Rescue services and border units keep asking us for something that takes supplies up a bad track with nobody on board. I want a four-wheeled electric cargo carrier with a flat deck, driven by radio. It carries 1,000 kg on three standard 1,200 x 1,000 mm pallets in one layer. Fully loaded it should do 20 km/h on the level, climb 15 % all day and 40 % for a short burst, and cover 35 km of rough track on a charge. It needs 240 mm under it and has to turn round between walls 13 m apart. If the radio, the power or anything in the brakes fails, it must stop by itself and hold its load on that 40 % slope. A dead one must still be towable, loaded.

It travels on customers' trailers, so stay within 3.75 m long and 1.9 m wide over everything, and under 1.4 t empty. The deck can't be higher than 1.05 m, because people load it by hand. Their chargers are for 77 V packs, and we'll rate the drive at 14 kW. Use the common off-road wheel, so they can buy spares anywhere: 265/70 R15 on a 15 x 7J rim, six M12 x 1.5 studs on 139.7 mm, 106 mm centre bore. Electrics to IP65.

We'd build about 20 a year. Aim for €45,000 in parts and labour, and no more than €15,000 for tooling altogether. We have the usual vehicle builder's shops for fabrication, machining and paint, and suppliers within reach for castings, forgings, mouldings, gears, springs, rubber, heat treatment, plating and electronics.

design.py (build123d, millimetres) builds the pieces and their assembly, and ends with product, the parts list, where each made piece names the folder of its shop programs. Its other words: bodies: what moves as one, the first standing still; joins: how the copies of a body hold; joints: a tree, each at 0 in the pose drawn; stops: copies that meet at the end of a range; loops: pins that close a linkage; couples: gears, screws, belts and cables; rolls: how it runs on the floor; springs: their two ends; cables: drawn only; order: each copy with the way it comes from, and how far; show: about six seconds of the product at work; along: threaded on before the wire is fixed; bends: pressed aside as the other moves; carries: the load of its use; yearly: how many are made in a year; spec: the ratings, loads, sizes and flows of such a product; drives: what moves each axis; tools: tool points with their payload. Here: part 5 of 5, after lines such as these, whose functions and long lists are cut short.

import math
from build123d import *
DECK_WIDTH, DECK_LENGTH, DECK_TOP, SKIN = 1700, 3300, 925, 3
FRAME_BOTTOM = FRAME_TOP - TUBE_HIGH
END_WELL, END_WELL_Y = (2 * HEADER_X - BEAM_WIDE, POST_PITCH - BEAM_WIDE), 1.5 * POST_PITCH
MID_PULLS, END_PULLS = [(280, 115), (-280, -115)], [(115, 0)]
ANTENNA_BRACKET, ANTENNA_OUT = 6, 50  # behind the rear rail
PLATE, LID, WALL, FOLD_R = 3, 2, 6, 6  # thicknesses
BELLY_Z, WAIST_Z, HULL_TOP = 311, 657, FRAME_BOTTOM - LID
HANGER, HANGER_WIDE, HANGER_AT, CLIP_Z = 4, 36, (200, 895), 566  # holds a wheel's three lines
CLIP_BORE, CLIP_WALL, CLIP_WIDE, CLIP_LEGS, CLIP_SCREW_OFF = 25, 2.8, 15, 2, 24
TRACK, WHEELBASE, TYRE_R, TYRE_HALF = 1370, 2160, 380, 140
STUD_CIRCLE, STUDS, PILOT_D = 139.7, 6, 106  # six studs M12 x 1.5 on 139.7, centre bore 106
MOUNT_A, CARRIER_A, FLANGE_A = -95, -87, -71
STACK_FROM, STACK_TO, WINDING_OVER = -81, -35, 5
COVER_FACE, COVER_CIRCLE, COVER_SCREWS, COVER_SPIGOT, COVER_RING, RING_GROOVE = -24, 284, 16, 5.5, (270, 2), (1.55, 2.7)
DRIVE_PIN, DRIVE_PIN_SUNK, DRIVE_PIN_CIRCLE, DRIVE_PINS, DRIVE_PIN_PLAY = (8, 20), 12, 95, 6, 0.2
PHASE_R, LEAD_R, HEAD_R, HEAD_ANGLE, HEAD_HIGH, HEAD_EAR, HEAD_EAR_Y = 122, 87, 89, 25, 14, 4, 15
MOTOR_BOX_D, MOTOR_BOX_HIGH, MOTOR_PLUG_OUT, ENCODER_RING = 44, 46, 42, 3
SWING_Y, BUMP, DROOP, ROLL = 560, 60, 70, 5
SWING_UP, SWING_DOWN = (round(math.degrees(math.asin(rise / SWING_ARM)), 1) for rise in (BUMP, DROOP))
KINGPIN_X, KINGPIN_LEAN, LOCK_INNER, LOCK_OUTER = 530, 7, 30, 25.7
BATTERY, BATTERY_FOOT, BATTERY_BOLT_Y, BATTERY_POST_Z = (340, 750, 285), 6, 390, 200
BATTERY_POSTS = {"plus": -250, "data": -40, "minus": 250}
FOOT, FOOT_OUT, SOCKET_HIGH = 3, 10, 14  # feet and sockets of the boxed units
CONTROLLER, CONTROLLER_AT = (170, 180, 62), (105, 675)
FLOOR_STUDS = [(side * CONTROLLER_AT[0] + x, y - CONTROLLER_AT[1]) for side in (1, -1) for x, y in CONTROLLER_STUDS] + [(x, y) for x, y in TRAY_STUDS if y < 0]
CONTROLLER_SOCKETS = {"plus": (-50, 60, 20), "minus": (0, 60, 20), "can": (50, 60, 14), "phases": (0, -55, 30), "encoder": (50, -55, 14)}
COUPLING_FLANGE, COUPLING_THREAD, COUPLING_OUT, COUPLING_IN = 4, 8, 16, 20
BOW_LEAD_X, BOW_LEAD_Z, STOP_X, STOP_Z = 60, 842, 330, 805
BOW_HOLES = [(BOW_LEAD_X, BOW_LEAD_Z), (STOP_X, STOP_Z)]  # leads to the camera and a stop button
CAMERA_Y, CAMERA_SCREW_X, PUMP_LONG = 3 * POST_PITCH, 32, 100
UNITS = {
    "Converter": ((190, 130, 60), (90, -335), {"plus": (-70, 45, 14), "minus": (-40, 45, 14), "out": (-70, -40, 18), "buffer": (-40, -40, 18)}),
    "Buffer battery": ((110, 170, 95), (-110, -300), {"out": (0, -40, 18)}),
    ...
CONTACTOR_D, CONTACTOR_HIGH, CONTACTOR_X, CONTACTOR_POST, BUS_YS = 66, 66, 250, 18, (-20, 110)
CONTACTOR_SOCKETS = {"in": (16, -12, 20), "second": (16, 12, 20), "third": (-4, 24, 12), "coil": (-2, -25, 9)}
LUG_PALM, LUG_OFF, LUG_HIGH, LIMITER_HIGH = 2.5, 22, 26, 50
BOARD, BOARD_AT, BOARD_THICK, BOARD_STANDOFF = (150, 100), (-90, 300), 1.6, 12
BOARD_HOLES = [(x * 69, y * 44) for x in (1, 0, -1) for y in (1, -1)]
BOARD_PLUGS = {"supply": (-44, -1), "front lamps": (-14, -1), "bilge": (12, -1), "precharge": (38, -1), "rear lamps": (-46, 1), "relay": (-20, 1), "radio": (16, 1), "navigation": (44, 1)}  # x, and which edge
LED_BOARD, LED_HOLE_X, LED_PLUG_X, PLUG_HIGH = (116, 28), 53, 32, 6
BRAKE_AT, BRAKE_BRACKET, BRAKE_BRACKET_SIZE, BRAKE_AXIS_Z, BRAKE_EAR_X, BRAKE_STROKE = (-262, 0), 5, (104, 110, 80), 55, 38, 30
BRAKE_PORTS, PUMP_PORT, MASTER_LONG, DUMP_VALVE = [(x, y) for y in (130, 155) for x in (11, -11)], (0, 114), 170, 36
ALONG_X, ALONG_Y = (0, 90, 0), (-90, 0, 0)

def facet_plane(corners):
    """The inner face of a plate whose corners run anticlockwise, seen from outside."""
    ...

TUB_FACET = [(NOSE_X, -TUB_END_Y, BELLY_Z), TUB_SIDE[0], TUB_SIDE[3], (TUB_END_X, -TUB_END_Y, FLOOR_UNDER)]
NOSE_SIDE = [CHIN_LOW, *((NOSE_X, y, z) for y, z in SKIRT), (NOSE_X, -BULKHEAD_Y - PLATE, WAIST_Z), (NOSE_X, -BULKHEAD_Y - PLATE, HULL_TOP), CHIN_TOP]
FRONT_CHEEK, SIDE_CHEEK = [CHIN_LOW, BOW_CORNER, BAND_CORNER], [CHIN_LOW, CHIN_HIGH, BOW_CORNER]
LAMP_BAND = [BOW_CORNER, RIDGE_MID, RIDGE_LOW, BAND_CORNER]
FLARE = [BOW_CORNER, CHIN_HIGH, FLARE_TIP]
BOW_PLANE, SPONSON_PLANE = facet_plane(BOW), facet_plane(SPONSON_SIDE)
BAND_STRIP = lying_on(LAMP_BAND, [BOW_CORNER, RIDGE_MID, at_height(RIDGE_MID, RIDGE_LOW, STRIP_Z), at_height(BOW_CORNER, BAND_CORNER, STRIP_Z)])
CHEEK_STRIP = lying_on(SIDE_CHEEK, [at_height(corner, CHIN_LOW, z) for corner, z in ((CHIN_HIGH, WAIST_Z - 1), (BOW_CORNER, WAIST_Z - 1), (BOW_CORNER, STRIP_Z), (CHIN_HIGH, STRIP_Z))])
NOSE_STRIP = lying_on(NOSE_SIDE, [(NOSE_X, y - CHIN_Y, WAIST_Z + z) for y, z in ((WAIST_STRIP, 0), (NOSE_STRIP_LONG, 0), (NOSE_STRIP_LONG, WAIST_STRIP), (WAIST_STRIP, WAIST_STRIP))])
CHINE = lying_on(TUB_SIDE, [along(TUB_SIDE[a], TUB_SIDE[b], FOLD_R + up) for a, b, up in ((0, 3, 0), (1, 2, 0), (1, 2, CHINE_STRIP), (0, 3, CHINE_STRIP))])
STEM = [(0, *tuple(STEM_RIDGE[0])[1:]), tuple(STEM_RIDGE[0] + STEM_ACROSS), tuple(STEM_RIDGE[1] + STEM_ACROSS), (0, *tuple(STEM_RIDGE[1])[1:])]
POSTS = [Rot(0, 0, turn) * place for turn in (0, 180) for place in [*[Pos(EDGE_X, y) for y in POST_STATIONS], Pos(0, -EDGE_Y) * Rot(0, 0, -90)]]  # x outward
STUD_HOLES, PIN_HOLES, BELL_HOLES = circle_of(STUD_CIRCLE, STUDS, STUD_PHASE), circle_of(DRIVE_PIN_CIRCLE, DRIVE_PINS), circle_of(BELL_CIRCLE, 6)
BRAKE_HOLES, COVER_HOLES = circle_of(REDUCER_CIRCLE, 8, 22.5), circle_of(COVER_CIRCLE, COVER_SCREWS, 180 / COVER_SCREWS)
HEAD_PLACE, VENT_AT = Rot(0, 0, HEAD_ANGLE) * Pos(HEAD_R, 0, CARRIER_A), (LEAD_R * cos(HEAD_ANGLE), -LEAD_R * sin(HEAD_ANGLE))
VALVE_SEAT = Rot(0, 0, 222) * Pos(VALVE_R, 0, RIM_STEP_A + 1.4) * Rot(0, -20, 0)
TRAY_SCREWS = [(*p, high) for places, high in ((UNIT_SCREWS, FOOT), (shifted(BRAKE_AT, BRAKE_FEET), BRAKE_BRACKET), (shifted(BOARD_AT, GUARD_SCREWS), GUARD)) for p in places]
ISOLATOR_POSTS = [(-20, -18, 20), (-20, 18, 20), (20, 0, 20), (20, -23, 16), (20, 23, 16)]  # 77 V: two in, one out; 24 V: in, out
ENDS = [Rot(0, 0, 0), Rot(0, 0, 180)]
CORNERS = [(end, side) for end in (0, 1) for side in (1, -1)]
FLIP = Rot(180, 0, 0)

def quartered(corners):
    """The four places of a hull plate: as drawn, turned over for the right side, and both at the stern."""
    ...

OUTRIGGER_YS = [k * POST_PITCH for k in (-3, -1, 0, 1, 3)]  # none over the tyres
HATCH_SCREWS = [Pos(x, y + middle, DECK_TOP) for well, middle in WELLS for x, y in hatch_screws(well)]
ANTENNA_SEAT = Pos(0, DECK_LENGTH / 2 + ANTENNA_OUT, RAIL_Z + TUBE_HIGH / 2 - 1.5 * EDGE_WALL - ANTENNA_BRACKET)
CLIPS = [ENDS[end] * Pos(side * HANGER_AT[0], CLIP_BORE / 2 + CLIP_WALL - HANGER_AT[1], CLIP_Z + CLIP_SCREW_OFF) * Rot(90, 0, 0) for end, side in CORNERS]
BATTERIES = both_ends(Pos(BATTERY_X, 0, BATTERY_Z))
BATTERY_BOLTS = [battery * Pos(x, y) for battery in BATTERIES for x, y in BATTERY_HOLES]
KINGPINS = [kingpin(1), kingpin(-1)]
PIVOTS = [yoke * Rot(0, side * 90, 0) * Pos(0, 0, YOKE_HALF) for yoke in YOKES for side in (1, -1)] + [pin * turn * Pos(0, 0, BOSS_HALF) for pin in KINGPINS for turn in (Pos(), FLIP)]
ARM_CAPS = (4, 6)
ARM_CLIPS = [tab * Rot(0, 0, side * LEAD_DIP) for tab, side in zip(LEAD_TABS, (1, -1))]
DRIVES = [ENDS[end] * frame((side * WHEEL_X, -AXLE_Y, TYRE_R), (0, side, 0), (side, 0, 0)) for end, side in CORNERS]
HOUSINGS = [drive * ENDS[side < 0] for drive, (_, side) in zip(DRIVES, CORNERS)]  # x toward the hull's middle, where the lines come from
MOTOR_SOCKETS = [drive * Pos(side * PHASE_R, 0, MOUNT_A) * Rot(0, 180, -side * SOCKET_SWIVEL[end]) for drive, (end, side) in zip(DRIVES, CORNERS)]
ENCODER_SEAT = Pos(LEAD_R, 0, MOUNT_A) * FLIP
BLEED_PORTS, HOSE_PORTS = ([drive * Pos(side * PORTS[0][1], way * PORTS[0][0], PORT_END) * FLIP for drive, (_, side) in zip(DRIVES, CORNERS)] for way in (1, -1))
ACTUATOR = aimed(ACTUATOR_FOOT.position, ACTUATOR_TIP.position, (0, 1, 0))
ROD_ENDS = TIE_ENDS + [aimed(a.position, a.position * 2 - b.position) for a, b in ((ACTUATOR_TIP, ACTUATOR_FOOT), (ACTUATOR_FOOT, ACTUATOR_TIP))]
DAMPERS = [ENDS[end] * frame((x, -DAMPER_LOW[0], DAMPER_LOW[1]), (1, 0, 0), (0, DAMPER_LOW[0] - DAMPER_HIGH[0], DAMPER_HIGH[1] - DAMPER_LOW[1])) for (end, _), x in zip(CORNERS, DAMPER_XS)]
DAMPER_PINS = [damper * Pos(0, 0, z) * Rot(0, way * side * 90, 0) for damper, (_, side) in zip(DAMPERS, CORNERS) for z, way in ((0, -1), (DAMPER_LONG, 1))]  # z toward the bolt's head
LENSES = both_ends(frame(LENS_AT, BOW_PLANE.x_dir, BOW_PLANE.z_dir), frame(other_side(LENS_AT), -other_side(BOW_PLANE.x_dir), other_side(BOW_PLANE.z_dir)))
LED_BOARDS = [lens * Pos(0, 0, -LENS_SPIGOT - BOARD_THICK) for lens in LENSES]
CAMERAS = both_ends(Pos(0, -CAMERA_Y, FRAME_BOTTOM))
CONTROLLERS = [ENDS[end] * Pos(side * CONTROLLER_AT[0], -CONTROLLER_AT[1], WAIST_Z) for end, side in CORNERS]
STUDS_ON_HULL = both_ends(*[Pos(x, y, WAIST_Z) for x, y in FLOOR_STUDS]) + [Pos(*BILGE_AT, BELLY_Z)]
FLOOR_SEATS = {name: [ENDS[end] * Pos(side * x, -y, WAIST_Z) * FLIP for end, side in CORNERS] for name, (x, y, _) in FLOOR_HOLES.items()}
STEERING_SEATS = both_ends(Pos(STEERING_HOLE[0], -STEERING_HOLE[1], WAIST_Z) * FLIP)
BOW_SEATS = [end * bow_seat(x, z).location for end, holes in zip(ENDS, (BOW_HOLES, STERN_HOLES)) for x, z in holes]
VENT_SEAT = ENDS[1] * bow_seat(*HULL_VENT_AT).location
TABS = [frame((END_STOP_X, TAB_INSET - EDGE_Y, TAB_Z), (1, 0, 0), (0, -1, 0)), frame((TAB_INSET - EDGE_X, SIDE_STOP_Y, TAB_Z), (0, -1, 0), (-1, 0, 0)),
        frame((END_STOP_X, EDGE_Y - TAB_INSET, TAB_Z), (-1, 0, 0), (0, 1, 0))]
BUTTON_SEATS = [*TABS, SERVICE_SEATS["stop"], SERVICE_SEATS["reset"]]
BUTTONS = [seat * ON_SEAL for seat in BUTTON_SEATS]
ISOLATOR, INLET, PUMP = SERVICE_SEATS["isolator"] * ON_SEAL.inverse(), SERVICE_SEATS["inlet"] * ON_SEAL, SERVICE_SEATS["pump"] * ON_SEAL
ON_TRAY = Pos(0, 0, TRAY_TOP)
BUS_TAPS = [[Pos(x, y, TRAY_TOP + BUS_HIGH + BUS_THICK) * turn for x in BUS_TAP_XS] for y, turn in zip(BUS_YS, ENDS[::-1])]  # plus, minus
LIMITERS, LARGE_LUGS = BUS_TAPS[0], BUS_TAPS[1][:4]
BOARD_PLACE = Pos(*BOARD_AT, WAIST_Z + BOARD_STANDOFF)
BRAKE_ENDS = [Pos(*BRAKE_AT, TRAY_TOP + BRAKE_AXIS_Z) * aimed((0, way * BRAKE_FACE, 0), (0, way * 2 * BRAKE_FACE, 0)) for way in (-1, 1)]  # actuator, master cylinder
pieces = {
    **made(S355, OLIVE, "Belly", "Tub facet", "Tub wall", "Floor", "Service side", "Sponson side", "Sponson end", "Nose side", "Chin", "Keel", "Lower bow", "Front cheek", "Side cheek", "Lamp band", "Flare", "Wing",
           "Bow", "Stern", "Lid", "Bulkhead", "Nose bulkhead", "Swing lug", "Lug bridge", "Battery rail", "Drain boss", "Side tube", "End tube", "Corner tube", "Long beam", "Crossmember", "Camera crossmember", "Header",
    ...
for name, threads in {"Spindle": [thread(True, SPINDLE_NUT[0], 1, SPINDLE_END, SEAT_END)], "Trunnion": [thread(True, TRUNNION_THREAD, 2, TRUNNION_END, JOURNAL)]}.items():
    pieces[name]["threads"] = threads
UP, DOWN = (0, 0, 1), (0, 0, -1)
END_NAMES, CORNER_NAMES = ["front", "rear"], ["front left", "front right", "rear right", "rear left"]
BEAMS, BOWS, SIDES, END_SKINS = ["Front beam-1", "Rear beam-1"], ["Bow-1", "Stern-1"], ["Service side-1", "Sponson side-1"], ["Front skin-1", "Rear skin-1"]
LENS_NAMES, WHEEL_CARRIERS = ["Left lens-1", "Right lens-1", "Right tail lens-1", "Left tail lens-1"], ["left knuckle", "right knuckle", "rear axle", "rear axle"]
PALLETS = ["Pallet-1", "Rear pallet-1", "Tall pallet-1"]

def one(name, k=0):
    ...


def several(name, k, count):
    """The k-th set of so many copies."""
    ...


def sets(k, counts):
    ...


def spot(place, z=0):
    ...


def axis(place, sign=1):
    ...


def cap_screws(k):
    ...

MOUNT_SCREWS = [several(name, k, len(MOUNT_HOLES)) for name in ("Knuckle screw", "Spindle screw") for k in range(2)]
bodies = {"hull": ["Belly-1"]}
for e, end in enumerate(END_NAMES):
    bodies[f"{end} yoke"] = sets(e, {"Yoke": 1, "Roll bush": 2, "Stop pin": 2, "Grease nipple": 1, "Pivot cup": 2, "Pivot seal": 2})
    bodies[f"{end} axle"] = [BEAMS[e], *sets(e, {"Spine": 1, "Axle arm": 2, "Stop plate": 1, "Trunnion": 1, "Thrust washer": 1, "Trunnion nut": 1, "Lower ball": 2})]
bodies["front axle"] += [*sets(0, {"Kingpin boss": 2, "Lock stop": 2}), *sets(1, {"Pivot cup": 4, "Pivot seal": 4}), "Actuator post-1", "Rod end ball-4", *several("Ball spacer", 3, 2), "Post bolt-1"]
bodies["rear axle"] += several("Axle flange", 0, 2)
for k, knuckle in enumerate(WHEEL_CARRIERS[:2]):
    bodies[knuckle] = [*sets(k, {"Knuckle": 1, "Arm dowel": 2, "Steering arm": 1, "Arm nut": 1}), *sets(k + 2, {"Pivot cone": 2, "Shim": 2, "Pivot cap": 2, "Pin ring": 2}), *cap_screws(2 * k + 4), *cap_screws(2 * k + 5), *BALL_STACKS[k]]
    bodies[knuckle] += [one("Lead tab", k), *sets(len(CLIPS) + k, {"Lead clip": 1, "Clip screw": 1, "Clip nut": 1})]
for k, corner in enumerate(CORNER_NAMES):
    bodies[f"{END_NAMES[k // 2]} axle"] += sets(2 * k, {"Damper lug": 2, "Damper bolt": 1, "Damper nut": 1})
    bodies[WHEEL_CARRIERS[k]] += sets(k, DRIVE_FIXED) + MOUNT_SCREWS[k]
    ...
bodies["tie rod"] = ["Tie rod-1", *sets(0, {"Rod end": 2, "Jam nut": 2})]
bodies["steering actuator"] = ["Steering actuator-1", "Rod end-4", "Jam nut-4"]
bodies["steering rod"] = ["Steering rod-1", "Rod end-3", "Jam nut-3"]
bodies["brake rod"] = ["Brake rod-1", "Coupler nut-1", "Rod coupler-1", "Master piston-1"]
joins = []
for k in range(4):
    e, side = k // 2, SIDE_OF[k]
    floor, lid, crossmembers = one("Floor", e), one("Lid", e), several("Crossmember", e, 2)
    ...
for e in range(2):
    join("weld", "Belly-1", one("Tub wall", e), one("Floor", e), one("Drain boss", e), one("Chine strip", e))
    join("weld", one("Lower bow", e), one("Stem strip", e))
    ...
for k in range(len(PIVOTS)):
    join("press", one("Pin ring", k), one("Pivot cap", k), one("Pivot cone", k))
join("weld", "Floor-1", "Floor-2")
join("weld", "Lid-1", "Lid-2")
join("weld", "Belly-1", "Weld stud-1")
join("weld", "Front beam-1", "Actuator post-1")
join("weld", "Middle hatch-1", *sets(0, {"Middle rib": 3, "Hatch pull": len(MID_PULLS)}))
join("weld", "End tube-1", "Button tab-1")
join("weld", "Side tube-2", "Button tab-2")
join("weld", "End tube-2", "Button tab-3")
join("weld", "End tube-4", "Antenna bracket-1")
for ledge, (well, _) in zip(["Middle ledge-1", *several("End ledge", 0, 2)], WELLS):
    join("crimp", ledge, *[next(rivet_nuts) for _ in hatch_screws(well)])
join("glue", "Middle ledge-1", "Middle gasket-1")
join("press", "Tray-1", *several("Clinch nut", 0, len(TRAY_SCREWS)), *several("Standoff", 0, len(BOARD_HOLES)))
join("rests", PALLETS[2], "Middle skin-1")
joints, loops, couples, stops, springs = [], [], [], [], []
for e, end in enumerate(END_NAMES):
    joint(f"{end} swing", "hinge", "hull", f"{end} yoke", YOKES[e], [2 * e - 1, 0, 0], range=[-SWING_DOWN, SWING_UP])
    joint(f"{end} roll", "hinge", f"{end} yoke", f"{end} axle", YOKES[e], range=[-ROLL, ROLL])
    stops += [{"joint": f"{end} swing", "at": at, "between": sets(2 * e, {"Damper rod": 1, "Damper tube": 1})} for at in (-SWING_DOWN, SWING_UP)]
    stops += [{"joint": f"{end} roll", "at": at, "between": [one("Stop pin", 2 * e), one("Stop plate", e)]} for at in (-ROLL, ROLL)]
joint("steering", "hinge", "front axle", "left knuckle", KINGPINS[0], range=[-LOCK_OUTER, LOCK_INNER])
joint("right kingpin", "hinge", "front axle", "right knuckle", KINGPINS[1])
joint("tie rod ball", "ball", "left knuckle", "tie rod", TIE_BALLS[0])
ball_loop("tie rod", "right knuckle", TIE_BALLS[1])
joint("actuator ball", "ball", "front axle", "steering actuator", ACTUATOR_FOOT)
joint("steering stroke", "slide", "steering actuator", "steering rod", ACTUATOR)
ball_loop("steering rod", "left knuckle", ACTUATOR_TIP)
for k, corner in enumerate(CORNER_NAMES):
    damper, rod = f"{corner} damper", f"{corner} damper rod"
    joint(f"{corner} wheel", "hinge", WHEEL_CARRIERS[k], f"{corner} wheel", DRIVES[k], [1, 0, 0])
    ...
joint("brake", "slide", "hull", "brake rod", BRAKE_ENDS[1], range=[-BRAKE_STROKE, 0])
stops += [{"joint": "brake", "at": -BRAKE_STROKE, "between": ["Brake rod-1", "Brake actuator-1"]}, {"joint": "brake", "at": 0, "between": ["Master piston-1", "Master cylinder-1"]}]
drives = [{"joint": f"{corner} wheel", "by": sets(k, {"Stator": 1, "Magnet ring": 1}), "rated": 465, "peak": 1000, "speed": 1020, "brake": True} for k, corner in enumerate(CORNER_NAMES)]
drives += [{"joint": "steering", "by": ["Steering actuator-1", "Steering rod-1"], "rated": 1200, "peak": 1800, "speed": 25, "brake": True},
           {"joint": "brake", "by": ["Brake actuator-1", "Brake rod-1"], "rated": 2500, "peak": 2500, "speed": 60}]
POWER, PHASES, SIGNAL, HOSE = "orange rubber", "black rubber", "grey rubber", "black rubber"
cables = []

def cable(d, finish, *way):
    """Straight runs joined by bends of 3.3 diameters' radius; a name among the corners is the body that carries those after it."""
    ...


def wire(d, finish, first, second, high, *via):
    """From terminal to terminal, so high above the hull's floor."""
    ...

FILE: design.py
def terminal(name, socket):
    size, at, sockets = UNITS[name]
    return ON_TRAY * Pos(at) * Pos(*sockets[socket][:2], size[2] + SOCKET_HIGH)


def on_contactor(k, socket):
    return ON_TRAY * Pos(CONTACTOR_X, BUS_YS[k]) * Pos(*CONTACTOR_SOCKETS[socket][:2], CONTACTOR_HIGH + SOCKET_HIGH)


def on_controller(k, socket):
    return CONTROLLERS[k] * Pos(*CONTROLLER_SOCKETS[socket][:2], CONTROLLER[2] + SOCKET_HIGH)


def on_battery(k, post):
    return BATTERIES[k] * Pos(BATTERY[0] / 2 + SOCKET_HIGH, BATTERY_POSTS[post], BATTERY_POST_Z) * Rot(ALONG_X)


def on_bus(pole, k):
    return BUS_TAPS[pole][k] * Pos(0, LUG_OFF, (LIMITER_HIGH, LUG_HIGH)[pole])


def on_board(plug):
    x, edge = BOARD_PLUGS[plug]
    return BOARD_PLACE * Pos(x, edge * BOARD[1] / 2, BOARD_THICK + 2) * Rot(-90 * edge, 0, 0)


def on_lamp(k, plug):
    return LED_BOARDS[k] * Pos(plug * LED_PLUG_X, 0, -PLUG_HIGH) * FLIP


def inside(seat):
    """The inner socket of a connector or union in the hull's skin."""
    return seat * Pos(0, 0, PLATE - COUPLING_IN) * FLIP


def outside(seat, more=0):
    return spot(seat, PLATE + COUPLING_OUT + more)


def on_button(k):
    return BUTTONS[k] * Pos(0, 0, -44) * FLIP


def on_master(x, z, out=34):
    return BRAKE_ENDS[1] * Pos(x, out, z) * Rot(ALONG_Y)


def turned_to(end, *corners):
    return [tuple((ENDS[end] * Pos(corner)).position) for corner in corners]


ISOLATOR_TERMINALS = [ISOLATOR * Pos(x, y, -50 - SOCKET_HIGH) * FLIP for x, y, _ in ISOLATOR_POSTS]
# Supply rails
#   77 V, 400 A: two batteries in parallel -> isolator -> fuse holder -> plus contactor -> plus busbar; minus contactor -> minus busbar (70 mm2).
#     The busbars feed only the four motor controllers (200 A peak, 35 mm2), each through a 125 A limiter in its lug.
#     The minus contactor closes first, and the precharge unit (2 A fuse, 10 A limiter) bridges the plus contactor, whose coil it passes on once the bus has 95 % of the battery's volts.
#   77 V, 50 A: charge inlet -> two-pole charge relay -> 63 A fuse -> isolator. The inlet is dead until a charger's pilot closes the relay; its interlock contact opens the stop chain.
#     The charger ends at 95 %, which leaves the motors 1 kWh to brake into on a descent.
#   27.6 V, 54 A (the 24 V rail): 30 A fuse, ahead of the contactors -> converter (6 mm2) -> fused distribution box, which is also the CAN junction (2 x 10 mm2).
#     The converter charges the buffer battery through the isolator's second pole, and draws on it for peaks. The rail is alive whenever the isolator is on.
#   5 V, 0.5 A: on the control board, and from each motor controller to its encoder.
# Loads
#   Wheel motor and thermistor: its controller, by a screened 3 x 16 mm2 cable. Motor encoder: its controller, by a 5 mm lead.
#   Steering actuator (33 A): distribution box, through the steering relay. Brake actuator (9 A), controllers' logic, batteries' data: distribution box. All by hybrid 24 V and CAN leads.
#   Drum brakes: master cylinder, by four braided PTFE hoses; the hand pump reaches them through the shuttle valve.
#   Lamps, precharge relay, bilge switch, radio, navigation unit: control board. Cameras (24 V) and antenna: radio receiver.
#   Four stop buttons, the radio's stop output, the charge interlock and the reset button: safety relay. It feeds both contactor coils, the steering relay and the brakes' dump valve,
#     and reports to the control board. After a stop only the reset button closes it again.
# Inside the hull the cables are tied into looms, and outside they are tied to the frame or hang in loops that follow the axle only in part
# From the hull's clip to the wheel, hose and encoder lead are tied under the motor cable, whose stiffness shapes the loop
for k in range(2):
    wire(15, POWER, on_battery(k, "plus"), ISOLATOR_TERMINALS[k], 150 + 36 * k, *[(-200, 200), (420, 40), (520, -270)] * k)
    wire(15, POWER, on_battery(k, "minus"), on_contactor(1, ("in", "second")[k]), 150 + 52 * k)
    wire(9, POWER, INLET * Pos(12 * k - 6, 0, -30) * FLIP, terminal("Charge relay", ("inlet plus", "inlet minus")[k]), 116)
    wire(6, SIGNAL, on_battery(k, "data"), terminal("Distribution box", f"battery {k + 1}"), 136)
    wire(5, SIGNAL, on_board(f"{END_NAMES[k]} lamps"), on_lamp(2 * k, 1), 182, *[c[:2] for c in turned_to(k, (0, -560, 0))])
    cable(5, SIGNAL, spot(on_lamp(2 * k, -1)), spot(on_lamp(2 * k, -1), 30), spot(on_lamp(2 * k + 1, 1), 30), spot(on_lamp(2 * k + 1, 1)))
    seat, lens_side = BOW_SEATS[k * len(BOW_HOLES)], CAMERAS[k] * Pos(30, -15, -24) * Rot(ALONG_X)
    wire(5, SIGNAL, terminal("Radio receiver", f"camera {k + 1}"), inside(seat), 176, *[c[:2] for c in turned_to(k, (40, -560, 0), (40, -1080, 0))])
    cable(5, SIGNAL, outside(seat), outside(seat, 60), spot(lens_side, 30), spot(lens_side))
wire(15, POWER, ISOLATOR_TERMINALS[2], terminal("Fuse holder", "in"), 112)
wire(15, POWER, terminal("Fuse holder", "out"), on_contactor(0, "in"), 140)
wire(6, POWER, terminal("Fuse holder", "precharge"), terminal("Precharge unit", "in"), 80)
wire(6, POWER, terminal("Precharge unit", "out"), on_bus(0, 4), 160)
wire(6, POWER, terminal("Fuse holder", "converter"), terminal("Converter", "plus"), 104)
wire(6, POWER, terminal("Charge relay", "converter"), terminal("Converter", "minus"), 146, (0, 180), (0, -200))
wire(9, POWER, terminal("Fuse holder", "charge"), terminal("Charge relay", "plus"), 126, (310, -60), (310, 150))
wire(9, POWER, on_contactor(1, "third"), terminal("Charge relay", "minus"), 116)
wire(5, SIGNAL, INLET * Pos(0, 9, -30) * FLIP, terminal("Charge relay", "pilot"), 128)
wire(5, SIGNAL, terminal("Distribution box", "charge"), terminal("Charge relay", "supply"), 152)
wire(5, SIGNAL, terminal("Charge relay", "relay"), terminal("Safety relay", "charge"), 130)
wire(5, SIGNAL, terminal("Safety relay", "coil 1"), terminal("Precharge unit", "relay"), 146)
wire(5, SIGNAL, terminal("Precharge unit", "contactor"), on_contactor(0, "coil"), 104)
wire(5, SIGNAL, terminal("Safety relay", "coil 2"), on_contactor(1, "coil"), 140)
wire(11, SIGNAL, terminal("Converter", "out"), terminal("Distribution box", "converter"), 124)
wire(11, SIGNAL, terminal("Buffer battery", "out"), ISOLATOR_TERMINALS[3], 160)
wire(11, SIGNAL, ISOLATOR_TERMINALS[4], terminal("Converter", "buffer"), 174)
wire(7, SIGNAL, terminal("Distribution box", "brake"), BRAKE_ENDS[0] * Pos(0, 40, 190) * Rot(ALONG_Y), 130)
wire(5, SIGNAL, terminal("Safety relay", "brake"), on_master(0, MASTER_LONG + DUMP_VALVE / 2, 30), 200)
wire(6, HOSE, PUMP * Pos(0, 0, -PUMP_LONG) * FLIP, on_master(*PUMP_PORT), 194)
wire(7, SIGNAL, terminal("Distribution box", "board"), on_board("supply"), 124)
wire(6, SIGNAL, terminal("Distribution box", "relay"), terminal("Safety relay", "supply"), 194)
wire(5, SIGNAL, on_board("precharge"), terminal("Precharge unit", "coil"), 150)
wire(5, SIGNAL, on_board("bilge"), STUDS_ON_HULL[-1] * Pos(0, 27, 45), 206)
wire(5, SIGNAL, on_board("relay"), terminal("Safety relay", "board"), 130)
wire(5, SIGNAL, on_board("radio"), terminal("Radio receiver", "board"), 84)
wire(5, SIGNAL, on_board("navigation"), terminal("Navigation unit", "board"), 76)
wire(5, SIGNAL, terminal("Radio receiver", "relay"), terminal("Safety relay", "radio"), 138)
wire(4, SIGNAL, terminal("Radio receiver", "navigation"), terminal("Navigation unit", "antenna"), 76)
wire(5, SIGNAL, terminal("Safety relay", "stop 4"), on_button(3), 168)
wire(5, SIGNAL, terminal("Safety relay", "reset"), on_button(4), 176)
UNDER_FRAME = FRAME_BOTTOM - 6
for k, seat in enumerate([BOW_SEATS[1], *BOW_SEATS[3:5]]):
    side, ahead = (math.copysign(1, v) for v in tuple(seat.position)[:2])
    wire(5, SIGNAL, terminal("Safety relay", f"stop {k + 1}"), inside(seat), 160, (side * 200, ahead * 560), (side * 200, ahead * 1080))
    behind = spot(on_button(k), 30)
    cable(5, SIGNAL, outside(seat), outside(seat, 30), (side * 400, ahead * CAMERA_Y, UNDER_FRAME), (behind[0] - side * 40, ahead * CAMERA_Y, UNDER_FRAME), behind, spot(on_button(k)))
seat, stud = BOW_SEATS[5], spot(ANTENNA_SEAT, ANTENNA_BRACKET - 16)
wire(6, SIGNAL, terminal("Radio receiver", "antenna"), inside(seat), 176, (60, 1080))
cable(6, SIGNAL, outside(seat), outside(seat, 25), (BOW_LEAD_X, CAMERA_Y, UNDER_FRAME), (BOW_LEAD_X, DECK_LENGTH / 2 + 6, UNDER_FRAME), (20, DECK_LENGTH / 2 + 6, DECK_TOP + 20), (*stud[:2], stud[2] - 30), stud)
plug = ACTUATOR * Pos(0, 58, 130) * Rot(ALONG_Y)
wire(11, PHASES, terminal("Distribution box", "steering"), terminal("Steering relay", "in"), 134)
wire(5, SIGNAL, terminal("Safety relay", "steering"), terminal("Steering relay", "coil"), 188)
wire(11, PHASES, terminal("Steering relay", "out"), inside(STEERING_SEATS[0]), 134, (0, -560))
cable(11, PHASES, outside(STEERING_SEATS[0]), outside(STEERING_SEATS[0], 50), (-40, -770, WAIST_Z - 72), "steering actuator", (-140, -790, WAIST_Z - 120), spot(plug, 70), spot(plug))

for k, (end, side) in enumerate(CORNERS):
    for pole, socket_name in enumerate(("plus", "minus")):
        wire(11, POWER, on_bus(pole, k), on_controller(k, socket_name), 180 - 20 * pole)
    wire(6, SIGNAL, terminal("Distribution box", f"controller {k + 1}"), on_controller(k, "can"), 140)
    encoder = HOUSINGS[k] * ENCODER_SEAT * Pos(0, 0, COUPLING_OUT)
    lines = {"phases": (19, on_controller(k, "phases"), 144, (0, 3), MOTOR_SOCKETS[k] * Pos(0, MOTOR_PLUG_OUT, MOTOR_BOX_HIGH / 2) * Rot(ALONG_Y)),  # diameter, source, height in the hull, place in the clip, end
             "encoder": (5, on_controller(k, "encoder"), 104, (-4, -9), encoder), "brake": (6, on_master(*BRAKE_PORTS[k]), 146, (3, -9), HOSE_PORTS[k])}
    for name, (d, source, high, (dy, dz), goal) in lines.items():
        seat, y, low = FLOOR_SEATS[name][k], dy - HANGER_AT[1], CLIP_Z + dz
        wire(d, PHASES, source, inside(seat), high)
        to_clip = [(*outside(seat)[:2], low), *turned_to(end, (side * (HANGER_AT[0] - 25), y, low))[name == "phases":]]
        leaving, crest, over_axle = turned_to(end, (side * 262, y, low), (side * 365, y - 25, low + 135 + dz), (side * 470, y - 45, low - 11))
        tail = [spot(goal)] if name == "phases" else [spot(goal, 26), spot(goal)]
        if end == 0:
            clipped = [spot(ARM_CLIPS[k] * Pos(side * x, -CLIP_SCREW_OFF - dz), CLIP_BORE / 2 + CLIP_WALL + dy) for x in (-45, 55 if name == "phases" else 30)]
            loop = [crest, WHEEL_CARRIERS[k], *clipped] + [(*tail[0][:2], TYRE_R + 60)] * (name != "phases")
        else:
            loop = [WHEEL_CARRIERS[k], over_axle, (*tail[0][:2], low - 11)]
        cable(d, PHASES, outside(seat), *to_clip, leaving, *loop, *tail)
    cable(12, PHASES, WHEEL_CARRIERS[k], spot(MOTOR_SOCKETS[k], MOUNT_A - STACK_FROM + WINDING_OVER), spot(MOTOR_SOCKETS[k], MOTOR_BOX_HIGH - 3))
    cable(3, SIGNAL, WHEEL_CARRIERS[k], *[spot(HOUSINGS[k] * place) for place in (Pos(LEAD_R, 0, CARRIER_A), Pos(LEAD_R, 0, CARRIER_A + 11), HEAD_PLACE * Pos(0, -10, 11))])


# ---- Order of assembly
def put(copies, way=UP, travel=700):
    return {"put": [copies] if isinstance(copies, str) else copies, "from": list(way), "travel": travel}


def led(copies, *moves):
    return {"put": [copies] if isinstance(copies, str) else copies, "path": [[round(v, 3) for v in move] for move in moves]}


def each(name, places, sign=1, travel=300, first=0):
    """Copies of a piece, each along its own axis."""
    return [put(one(name, first + k), axis(place, sign), travel) for k, place in enumerate(places)]


def group(name, steps, last):
    return [{"group": name, "steps": steps}, {**last, "put": [f"@{name}"]}]


def through_hatch(copy, seat, back, hatch_y):
    """To a seat on the hull's inner face."""
    off = Vector(axis(seat, -back))
    x, y, z = seat.position + off
    return led(copy, off, (-x, 0, WAIST_Z + 100 - z), (0, hatch_y - y, 0), (0, 0, 500))


def outward(corners):
    return [axis(place, sign) for place, sign in zip(quartered(corners), (1, -1, 1, -1))]


def plates(name, corners, travel=400):
    return [put(one(name, k), way, travel) for k, way in enumerate(outward(corners))]


def one_by_one(name, count, way=UP, first=0):
    return [put(one(name, first + k), way) for k in range(count)]


AHEAD = [(0, -1, 0), (0, 1, 0)]
order = [{"put": ["Belly-1"]}, put(several("Drain boss", 0, 2), DOWN, 40), put("Weld stud-1")]
for k in range(4):
    order += group(f"battery rail {k + 1}", [{"put": [one("Battery rail", k)]}, put(several("Weld nut", k, 2), DOWN, 60)], put([]))
order += [put(one("Tub wall", e), AHEAD[e], 200) for e in range(2)] + plates("Tub facet", TUB_FACET) + [put(copies, AHEAD[e], 200) for e in range(2) for copies in (one("Lug bridge", e), several("Swing lug", e, 2))]
for e, end in enumerate(END_NAMES):
    order += group(f"{end} floor", [{"put": [one("Floor", e)]}, put(several("Clinch stud", e, len(FLOOR_STUDS)), DOWN, 40)], put([]))
order += [put(sets(0, {"Bulkhead": 2, "Nose bulkhead": 2}))]
order += plates("Nose side", NOSE_SIDE, 700) + [put(SIDES[e], axis(ENDS[e] * SPONSON_PLANE.location), 200) for e in range(2)] + [put(several("Sponson end", 0, 4))]
for e in range(2):
    order += [put(one(name, e), AHEAD[e], 400) for name in ("Chin", "Keel", "Lower bow")]
order += plates("Side cheek", SIDE_CHEEK) + plates("Front cheek", FRONT_CHEEK) + plates("Lamp band", LAMP_BAND) + plates("Flare", FLARE) + [put(several("Wing", 0, 4))]
order += [put(BOWS[e], AHEAD[e], 400) for e in range(2)] + one_by_one("Lid", 2)
order += plates("Band strip", BAND_STRIP) + plates("Cheek strip", CHEEK_STRIP) + plates("Nose strip", NOSE_STRIP, 200) + [put(several("Lead hanger", 0, 4), DOWN)]
order += [put(one(name, e), axis(ENDS[e] * facet_plane(corners).location), 200) for name, corners in (("Chine strip", CHINE), ("Stem strip", STEM)) for e in range(2)]
order += [put(several("Long beam", 0, 2)), put(sets(0, {"Crossmember": 4, "Camera crossmember": 2, "Outrigger": 2 * len(OUTRIGGER_YS)})), put(several("Header", 0, 4))]
order += [put(several(name, 0, count)) for name, count in (("Side tube", 2), ("End tube", 2), ("Corner tube", 4))] + [put(["Middle ledge-1", *sets(0, {"End ledge": 2, "Arch closer": 4, "Short closer": 4})])]
order += [put(sets(0, {"Tow eye": 4, "Button tab": len(TABS)}) + [lug for k in range(4) for lug in several("Damper lug", 2 * k + 1, 2)], DOWN, 700), put("Middle skin-1"), put(END_SKINS), put(several("Post", 0, len(POSTS)))]
order += [put(several(name, 1, count)) for name, count in (("Side tube", 2), ("End tube", 2), ("Corner tube", 4))] + [put("Antenna bracket-1", AHEAD[1], 100)]

# Fittings, after painting
order += [put(several("Rivet nut", 0, len(HATCH_SCREWS)))]
order += [put([*sets(0, {"Drain plug": 2, "Phase connector": 4, "Brake union": 4, "Signal connector": 4, "Camera": 2}), "Steering connector-1", "Blind plug-1"], DOWN), put(several("Camera screw", 0, 4), DOWN)]
order += [put([*sets(0, {"Large gland nut": 4, "Small gland nut": 8, "Middle gland nut": 2}), "Antenna-1", "Bilge switch-1"]), put("Antenna nut-1", DOWN)]
for k, clip in enumerate(CLIPS):
    order += [put(one("Lead clip", k), DOWN), led(one("Clip screw", k), axis(clip, 56), (0, 0, -500)), led(one("Clip nut", k), axis(clip, -20), (0, 0, -500))]
for k, seat in enumerate(BOW_SEATS):
    order += [put(one("Signal connector", 4 + k), axis(seat), 40), through_hatch(one("Small gland nut", 8 + k), seat, 30, math.copysign(END_WELL_Y, seat.position.Y))]
order += [put("Vent-1", axis(VENT_SEAT), 40), through_hatch("Large gland nut-5", VENT_SEAT, 30, END_WELL_Y)]
for k, seat in enumerate(BUTTON_SEATS):
    order += [put(copy, axis(seat), 200) for copy in (one("Button seal", k), "Reset button-1" if seat is BUTTON_SEATS[-1] else one("Stop button", k))]
    order += [led(one("Button nut", k), axis(seat, -55), (0, 0, -60), axis(seat, 200)) if k < len(TABS) else through_hatch(one("Button nut", k), seat, 55, 0)]
order += group("isolator", [{"put": ["Isolator-1"]}, put("Panel seal-1", axis(ISOLATOR), 60)], through_hatch([], ISOLATOR, 60, 0)) + [put("Panel nut-1", axis(ISOLATOR), 200)]
for k, (copy, seat) in enumerate((("Charge inlet-1", INLET), ("Release pump-1", PUMP)), 1):
    order += [put(one("Panel seal", k), axis(seat), 200), put(copy, axis(seat), 200), through_hatch(one("Panel nut", k), seat, PUMP_LONG + 10, 0)]
for k, lens in enumerate(LENSES):
    order += group(f"lamp {k + 1}", [{"put": [LENS_NAMES[k]]}, put(one("LED board", k), axis(lens, -1), 40), put(several("Lamp screw", k, 2), axis(lens, -1), 40)], put([], axis(lens), 400))


# Axles
def pivot_bearing(k):
    return [put(sets(k, {"Pivot cup": 1, "Pivot cone": 1}), axis(PIVOTS[k]), 80), put(one("Pivot seal", k), axis(PIVOTS[k]), 80)]


def pivot_cap(k, travel):
    way, dowels, arm = axis(PIVOTS[k]), [], []
    if k in ARM_CAPS:
        i = ARM_CAPS.index(k)
        dowels = [put(several("Arm dowel", i, 2), way, travel)]
        arm = group(f"steering arm {i + 1}", [{"put": [one("Steering arm", i)]}, put(one("Lead tab", i), way, 20)], put([], way, travel))
    cap = [{"put": [one("Pivot cap", k)]}, put(one("Pin ring", k), axis(PIVOTS[k], -1), 20)]
    return [*dowels, put(one("Shim", k), way, travel), *group(f"pivot cap {k + 1}", cap, put([], way, travel)), *arm, put(cap_screws(k), way, travel)]


def rod_end(k):
    steps = [{"put": [one("Rod end", k), one("Rod end ball", k)]}, put(one("Jam nut", k), axis(ROD_ENDS[k], -1), 60)]
    return group(f"rod end {k + 1}", steps, put([], axis(ROD_ENDS[k]), 80))


for e, end in enumerate(END_NAMES):
    back, pair = AHEAD[1 - e], (2 * e, 2 * e + 1)
    neck = group(f"{end} trunnion", [{"put": [one("Stop plate", e)]}, put(one("Trunnion", e), back, 60)], put([], back, 100))
    steps = [{"put": [BEAMS[e]]}, put(one("Spine", e), back, 100), put(several("Axle arm", e, 2), UP, 100), *neck]
    steps += [put(one(("Kingpin boss", "Axle flange")[e], k % 2), axis(DRIVES[k]), 100) for k in pair]
    steps += [put([lug for k in pair for lug in several("Damper lug", 2 * k, 2)] + ["Actuator post-1", *several("Lock stop", 0, 2)] * (e == 0), UP, 150)]
    yoke = [{"put": [one("Yoke", e)]}, put([one("Roll bush", 2 * e), *several("Stop pin", e, 2)], AHEAD[e], 100), put(one("Roll bush", 2 * e + 1), back, 100), put(one("Grease nipple", e), DOWN, 30), *pivot_bearing(pair[0]), *pivot_bearing(pair[1])]
    steps += group(f"{end} yoke", yoke, put([], back, 250)) + [put(one("Thrust washer", e), back, 80), put(one("Trunnion nut", e), back, 80)]
    if e == 0:
        for k, pin in enumerate(KINGPINS):
            steps += [*pivot_bearing(2 * k + 4), *pivot_bearing(2 * k + 5), put(one("Knuckle", k), list(pin.x_axis.direction), 150), *pivot_cap(2 * k + 5, 120), *pivot_cap(2 * k + 4, 120)]
        steps += group("tie rod", [{"put": ["Tie rod-1"]}, *rod_end(0), *rod_end(1)], led([], (0, 0, -10), (1300, 0, 0)))
        steps += [put(one("Ball spacer", 2 * k + 1), list(KINGPINS[k].x_axis.direction), 150) for k in range(2)] + [put("Ball spacer-5", axis(KINGPINS[0]), 100), put("Ball spacer-7", UP, 100)]
        steps += group("steering actuator", [{"put": ["Steering actuator-1", "Steering rod-1"]}, *rod_end(2), *rod_end(3)], put([], UP, 150))
        steps += [put("Ball spacer-8", UP, 100), put("Post bolt-1", UP, 100), put("Ball spacer-6", axis(KINGPINS[0]), 100)]
        for k, bolt in enumerate(("Long arm bolt-1", "Short arm bolt-1")):
            steps += [put(one("Ball spacer", 2 * k), axis(KINGPINS[k], -1), 150), put(bolt, axis(KINGPINS[k], -1), 200), put(one("Arm nut", k), axis(KINGPINS[k]), 150)]
        for k, clip in enumerate(ARM_CLIPS, len(CLIPS)):
            steps += [put(one("Lead clip", k), axis(clip), 100), put(one("Clip screw", k), axis(clip), 100), led(one("Clip nut", k), axis(clip, -20), (0, 0, 150))]
    for k in pair:
        along, pin = axis(DAMPERS[k]), DAMPER_PINS[2 * k]
        damper = [{"put": sets(k, {"Damper tube": 1, "Damper rod": 1, "Lower ball": 1})}, *[put(one(name, k), along, 350) for name in ("Tender spring", "Spring coupler", "Helper spring", "Coil spring", "Spring seat")], put(sets(k, {"Damper eye": 1, "Upper ball": 1}), along, 80)]
        steps += group(f"{CORNER_NAMES[k]} damper", damper, put([], along, 150)) + [put(one("Damper bolt", 2 * k), axis(pin), 75), put(one("Damper nut", 2 * k), axis(pin, -1), 30)]
    order += group(f"{end} axle", steps, put([], DOWN, 800))
    for k in pair:
        pin = DAMPER_PINS[2 * k + 1]
        order += [*pivot_cap(k, 700), put(one("Damper bolt", 2 * k + 1), axis(pin), 600), led(one("Damper nut", 2 * k + 1), axis(pin, -24), Vector(back) * 120, axis(pin, 700))]

# Wheel drives and wheels
for k, corner in enumerate(CORNER_NAMES):
    out, back = axis(DRIVES[k]), axis(DRIVES[k], -1)

    def fit(way, **counts):
        return put(sets(k, {name.replace("_", " "): count for name, count in counts.items()}), way, 200)

    rotor = [{"put": [one("Rotor bell", k)]}, fit(out, Magnet_ring=1), fit(back, Encoder_ring=1)]
    cover = [{"put": [one("Motor cover", k)]}, fit(out, Hub_seal=1), fit(back, Cover_ring=1), fit(back, Reducer_case=1, Reducer_input=1, Reducer_output=1), fit(out, Brake_plate=1, Brake_shoe=2, Shoe_spring=2),
             fit(out, Brake_screw=len(BRAKE_HOLES)), *group(f"{corner} rotor", rotor, put([], back, 200)), fit(back, Bell_screw=len(BELL_HOLES))]
    hub = [{"put": [one("Hub", k)]}, fit(back, Wheel_stud=STUDS, Drive_pin=DRIVE_PINS), fit(out, Outer_cup=1, Outer_cone=1), fit(back, Cone_spacer=1), fit(back, Inner_cup=1, Inner_cone=1)]
    cap = [{"put": [one("Hub cap", k)]}, fit(back, Cap_ring=1)]
    steps = [{"put": [one("Stator carrier", k)]}, fit(out, Stator=1), fit(back, Motor_socket=1, Encoder_socket=1, Motor_vent=1), fit(out, Read_head=1, Spindle=1), fit(out, Head_screw=2), fit(back, Carrier_screw=2),
             *group(f"{corner} cover", cover, put([], out, 200)), fit(out, Cover_screw=COVER_SCREWS), fit(back, Bleed_screw=1), *group(f"{corner} hub", hub, put([], out, 200)),
             fit(out, Spindle_washer=1), fit(out, Spindle_nut=1), *group(f"{corner} hub cap", cap, put([], out, 200)), fit(out, Brake_drum=1), fit(out, Keeper_screw=2)]
    order += group(f"{corner} drive", steps, put([], out, 400))
    order += [led(MOUNT_SCREWS[k][2 * i:2 * i + 2], axis(DRIVES[k], -80), DRIVES[k].x_axis.direction * aside, (0, 0, -500)) for i, aside in enumerate((60, -60))]
    order += group(f"{corner} wheel", [{"put": [one("Rim", k)]}, put(one("Valve", k), axis(DRIVES[k] * VALVE_SEAT, -1), 40), put(one("Tyre", k), out, 300)], put([], out, 400)) + [fit(out, Wheel_nut=STUDS)]

# Electrics, hatches and load
pusher = [{"put": ["Brake actuator-1", "Brake rod-1"]}, *group("rod coupler", [{"put": ["Rod coupler-1"]}, put("Coupler nut-1", axis(BRAKE_ENDS[0]), 40)], put([], axis(BRAKE_ENDS[1]), 40))]
brake = [{"put": ["Brake bracket-1"]}, put(several("Brake tie", 0, 2), UP, 80), *group("brake actuator", pusher, put([], axis(BRAKE_ENDS[0]), 150)), put(["Master cylinder-1", "Master piston-1"], axis(BRAKE_ENDS[1]), 150)]
brake += [put(several("Ear screw", k, 2), axis(end), 300) for k, end in enumerate(BRAKE_ENDS)]
tray = [{"put": ["Tray-1"]}, put(sets(0, {"Clinch nut": len(TRAY_SCREWS), "Standoff": len(BOARD_HOLES)}), DOWN, 60), put("Control board-1"), put(several("Board screw", 0, len(BOARD_HOLES))), *group("brake unit", brake, put([])),
        put([*map(one, UNITS), "Board guard-1", *sets(0, {"Contactor": 2, "Insulator": 2})]), put(several("Tray screw", 0, len(TRAY_SCREWS))), put(several("Busbar", 0, 2)), put(several("Bus bolt", 0, 4)),
        put(sets(0, {"Large limiter": 4, "Small limiter": 1, "Large lug": len(LARGE_LUGS)})), put(several("Lug bolt", 0, len(LIMITERS + LARGE_LUGS)))]
order += [put(one("Flange nut", len(STUDS_ON_HULL) - 1)), put(sets(0, {"Battery": 2, "Motor controller": 4})), put(several("Battery screw", 0, len(BATTERY_BOLTS))), *group("equipment tray", tray, put([]))]
order += [put(several("Flange nut", 0, len(STUDS_ON_HULL) - 1)), put(["Middle gasket-1", *several("End gasket", 0, 2)])]
order += group("middle hatch", [{"put": ["Middle hatch-1"]}, put(sets(0, {"Middle rib": 3, "Hatch pull": len(MID_PULLS)}), DOWN, 80), put(several("Hatch rail", 0, 2), DOWN, 80)], put([]))
for e, end in enumerate(END_NAMES):
    order += group(f"{end} hatch", [{"put": [one("End hatch", e)]}, put([one("End rib", e), one("Hatch pull", len(MID_PULLS) + e)], DOWN, 80)], put([]))
order += [put(several("Hatch screw", 0, len(HATCH_SCREWS))), put(PALLETS)]

PAYLOAD = 1000  # kg
JACKING = 0.45  # degrees by which the leaning kingpins lift the front axle at full lock
product = {
    "name": "Four-wheeled electric cargo carrier",
    "yearly": 20,
    "pieces": pieces,
    "bodies": bodies,
    "joins": joins,
    "joints": joints,
    "loops": loops,
    "couples": couples,
    "stops": stops,
    "springs": springs,
    "bends": [sets(k, {"Helper spring": 1, "Damper tube": 1}) for k in range(4)],
    "rolls": {"along": list(AHEAD[0]), "wheels": [[f"{corner} wheel", one("Tyre", k)] for k, corner in enumerate(CORNER_NAMES)]},
    "drives": drives,
    "tools": [{"on": "Middle hatch-1", "at": [0, 0, DECK_TOP], "payload_kg": PAYLOAD}],
    "carries": [{"on": ["Middle skin-1", *END_SKINS], "newtons": 9.81 * PAYLOAD}, {"on": ["Middle hatch-1"], "newtons": 9.81 * PAYLOAD}, {"on": several("End hatch", 0, 2), "newtons": 9.81 * PAYLOAD}],
    "cables": cables,
    "order": order,
    "show": [{"light": True, "seconds": 0.5}, {"move": {"roll": 1200}, "seconds": 1.5}, {"move": {"steering": LOCK_INNER, "front swing": JACKING}, "seconds": 0.8}, {"move": {"steering": -LOCK_OUTER}, "seconds": 1.2},
             {"move": {"steering": 0, "front swing": 0.6 * SWING_UP, "front roll": ROLL / 2}, "seconds": 0.7}, {"move": {"front swing": 0, "front roll": 0, "rear swing": 0.6 * SWING_UP, "rear roll": -ROLL / 2}, "seconds": 0.7},
             {"move": {"rear swing": 0, "rear roll": 0, "brake": -BRAKE_STROKE}, "seconds": 0.7}],
    "spec": {"grams": 1200000, "size": [1710, 3410, 1068], "volts": 77, "watts": 14000, "ip": 65, "mates": [["Hub-1", f"PCD {STUD_CIRCLE}"]]},
}
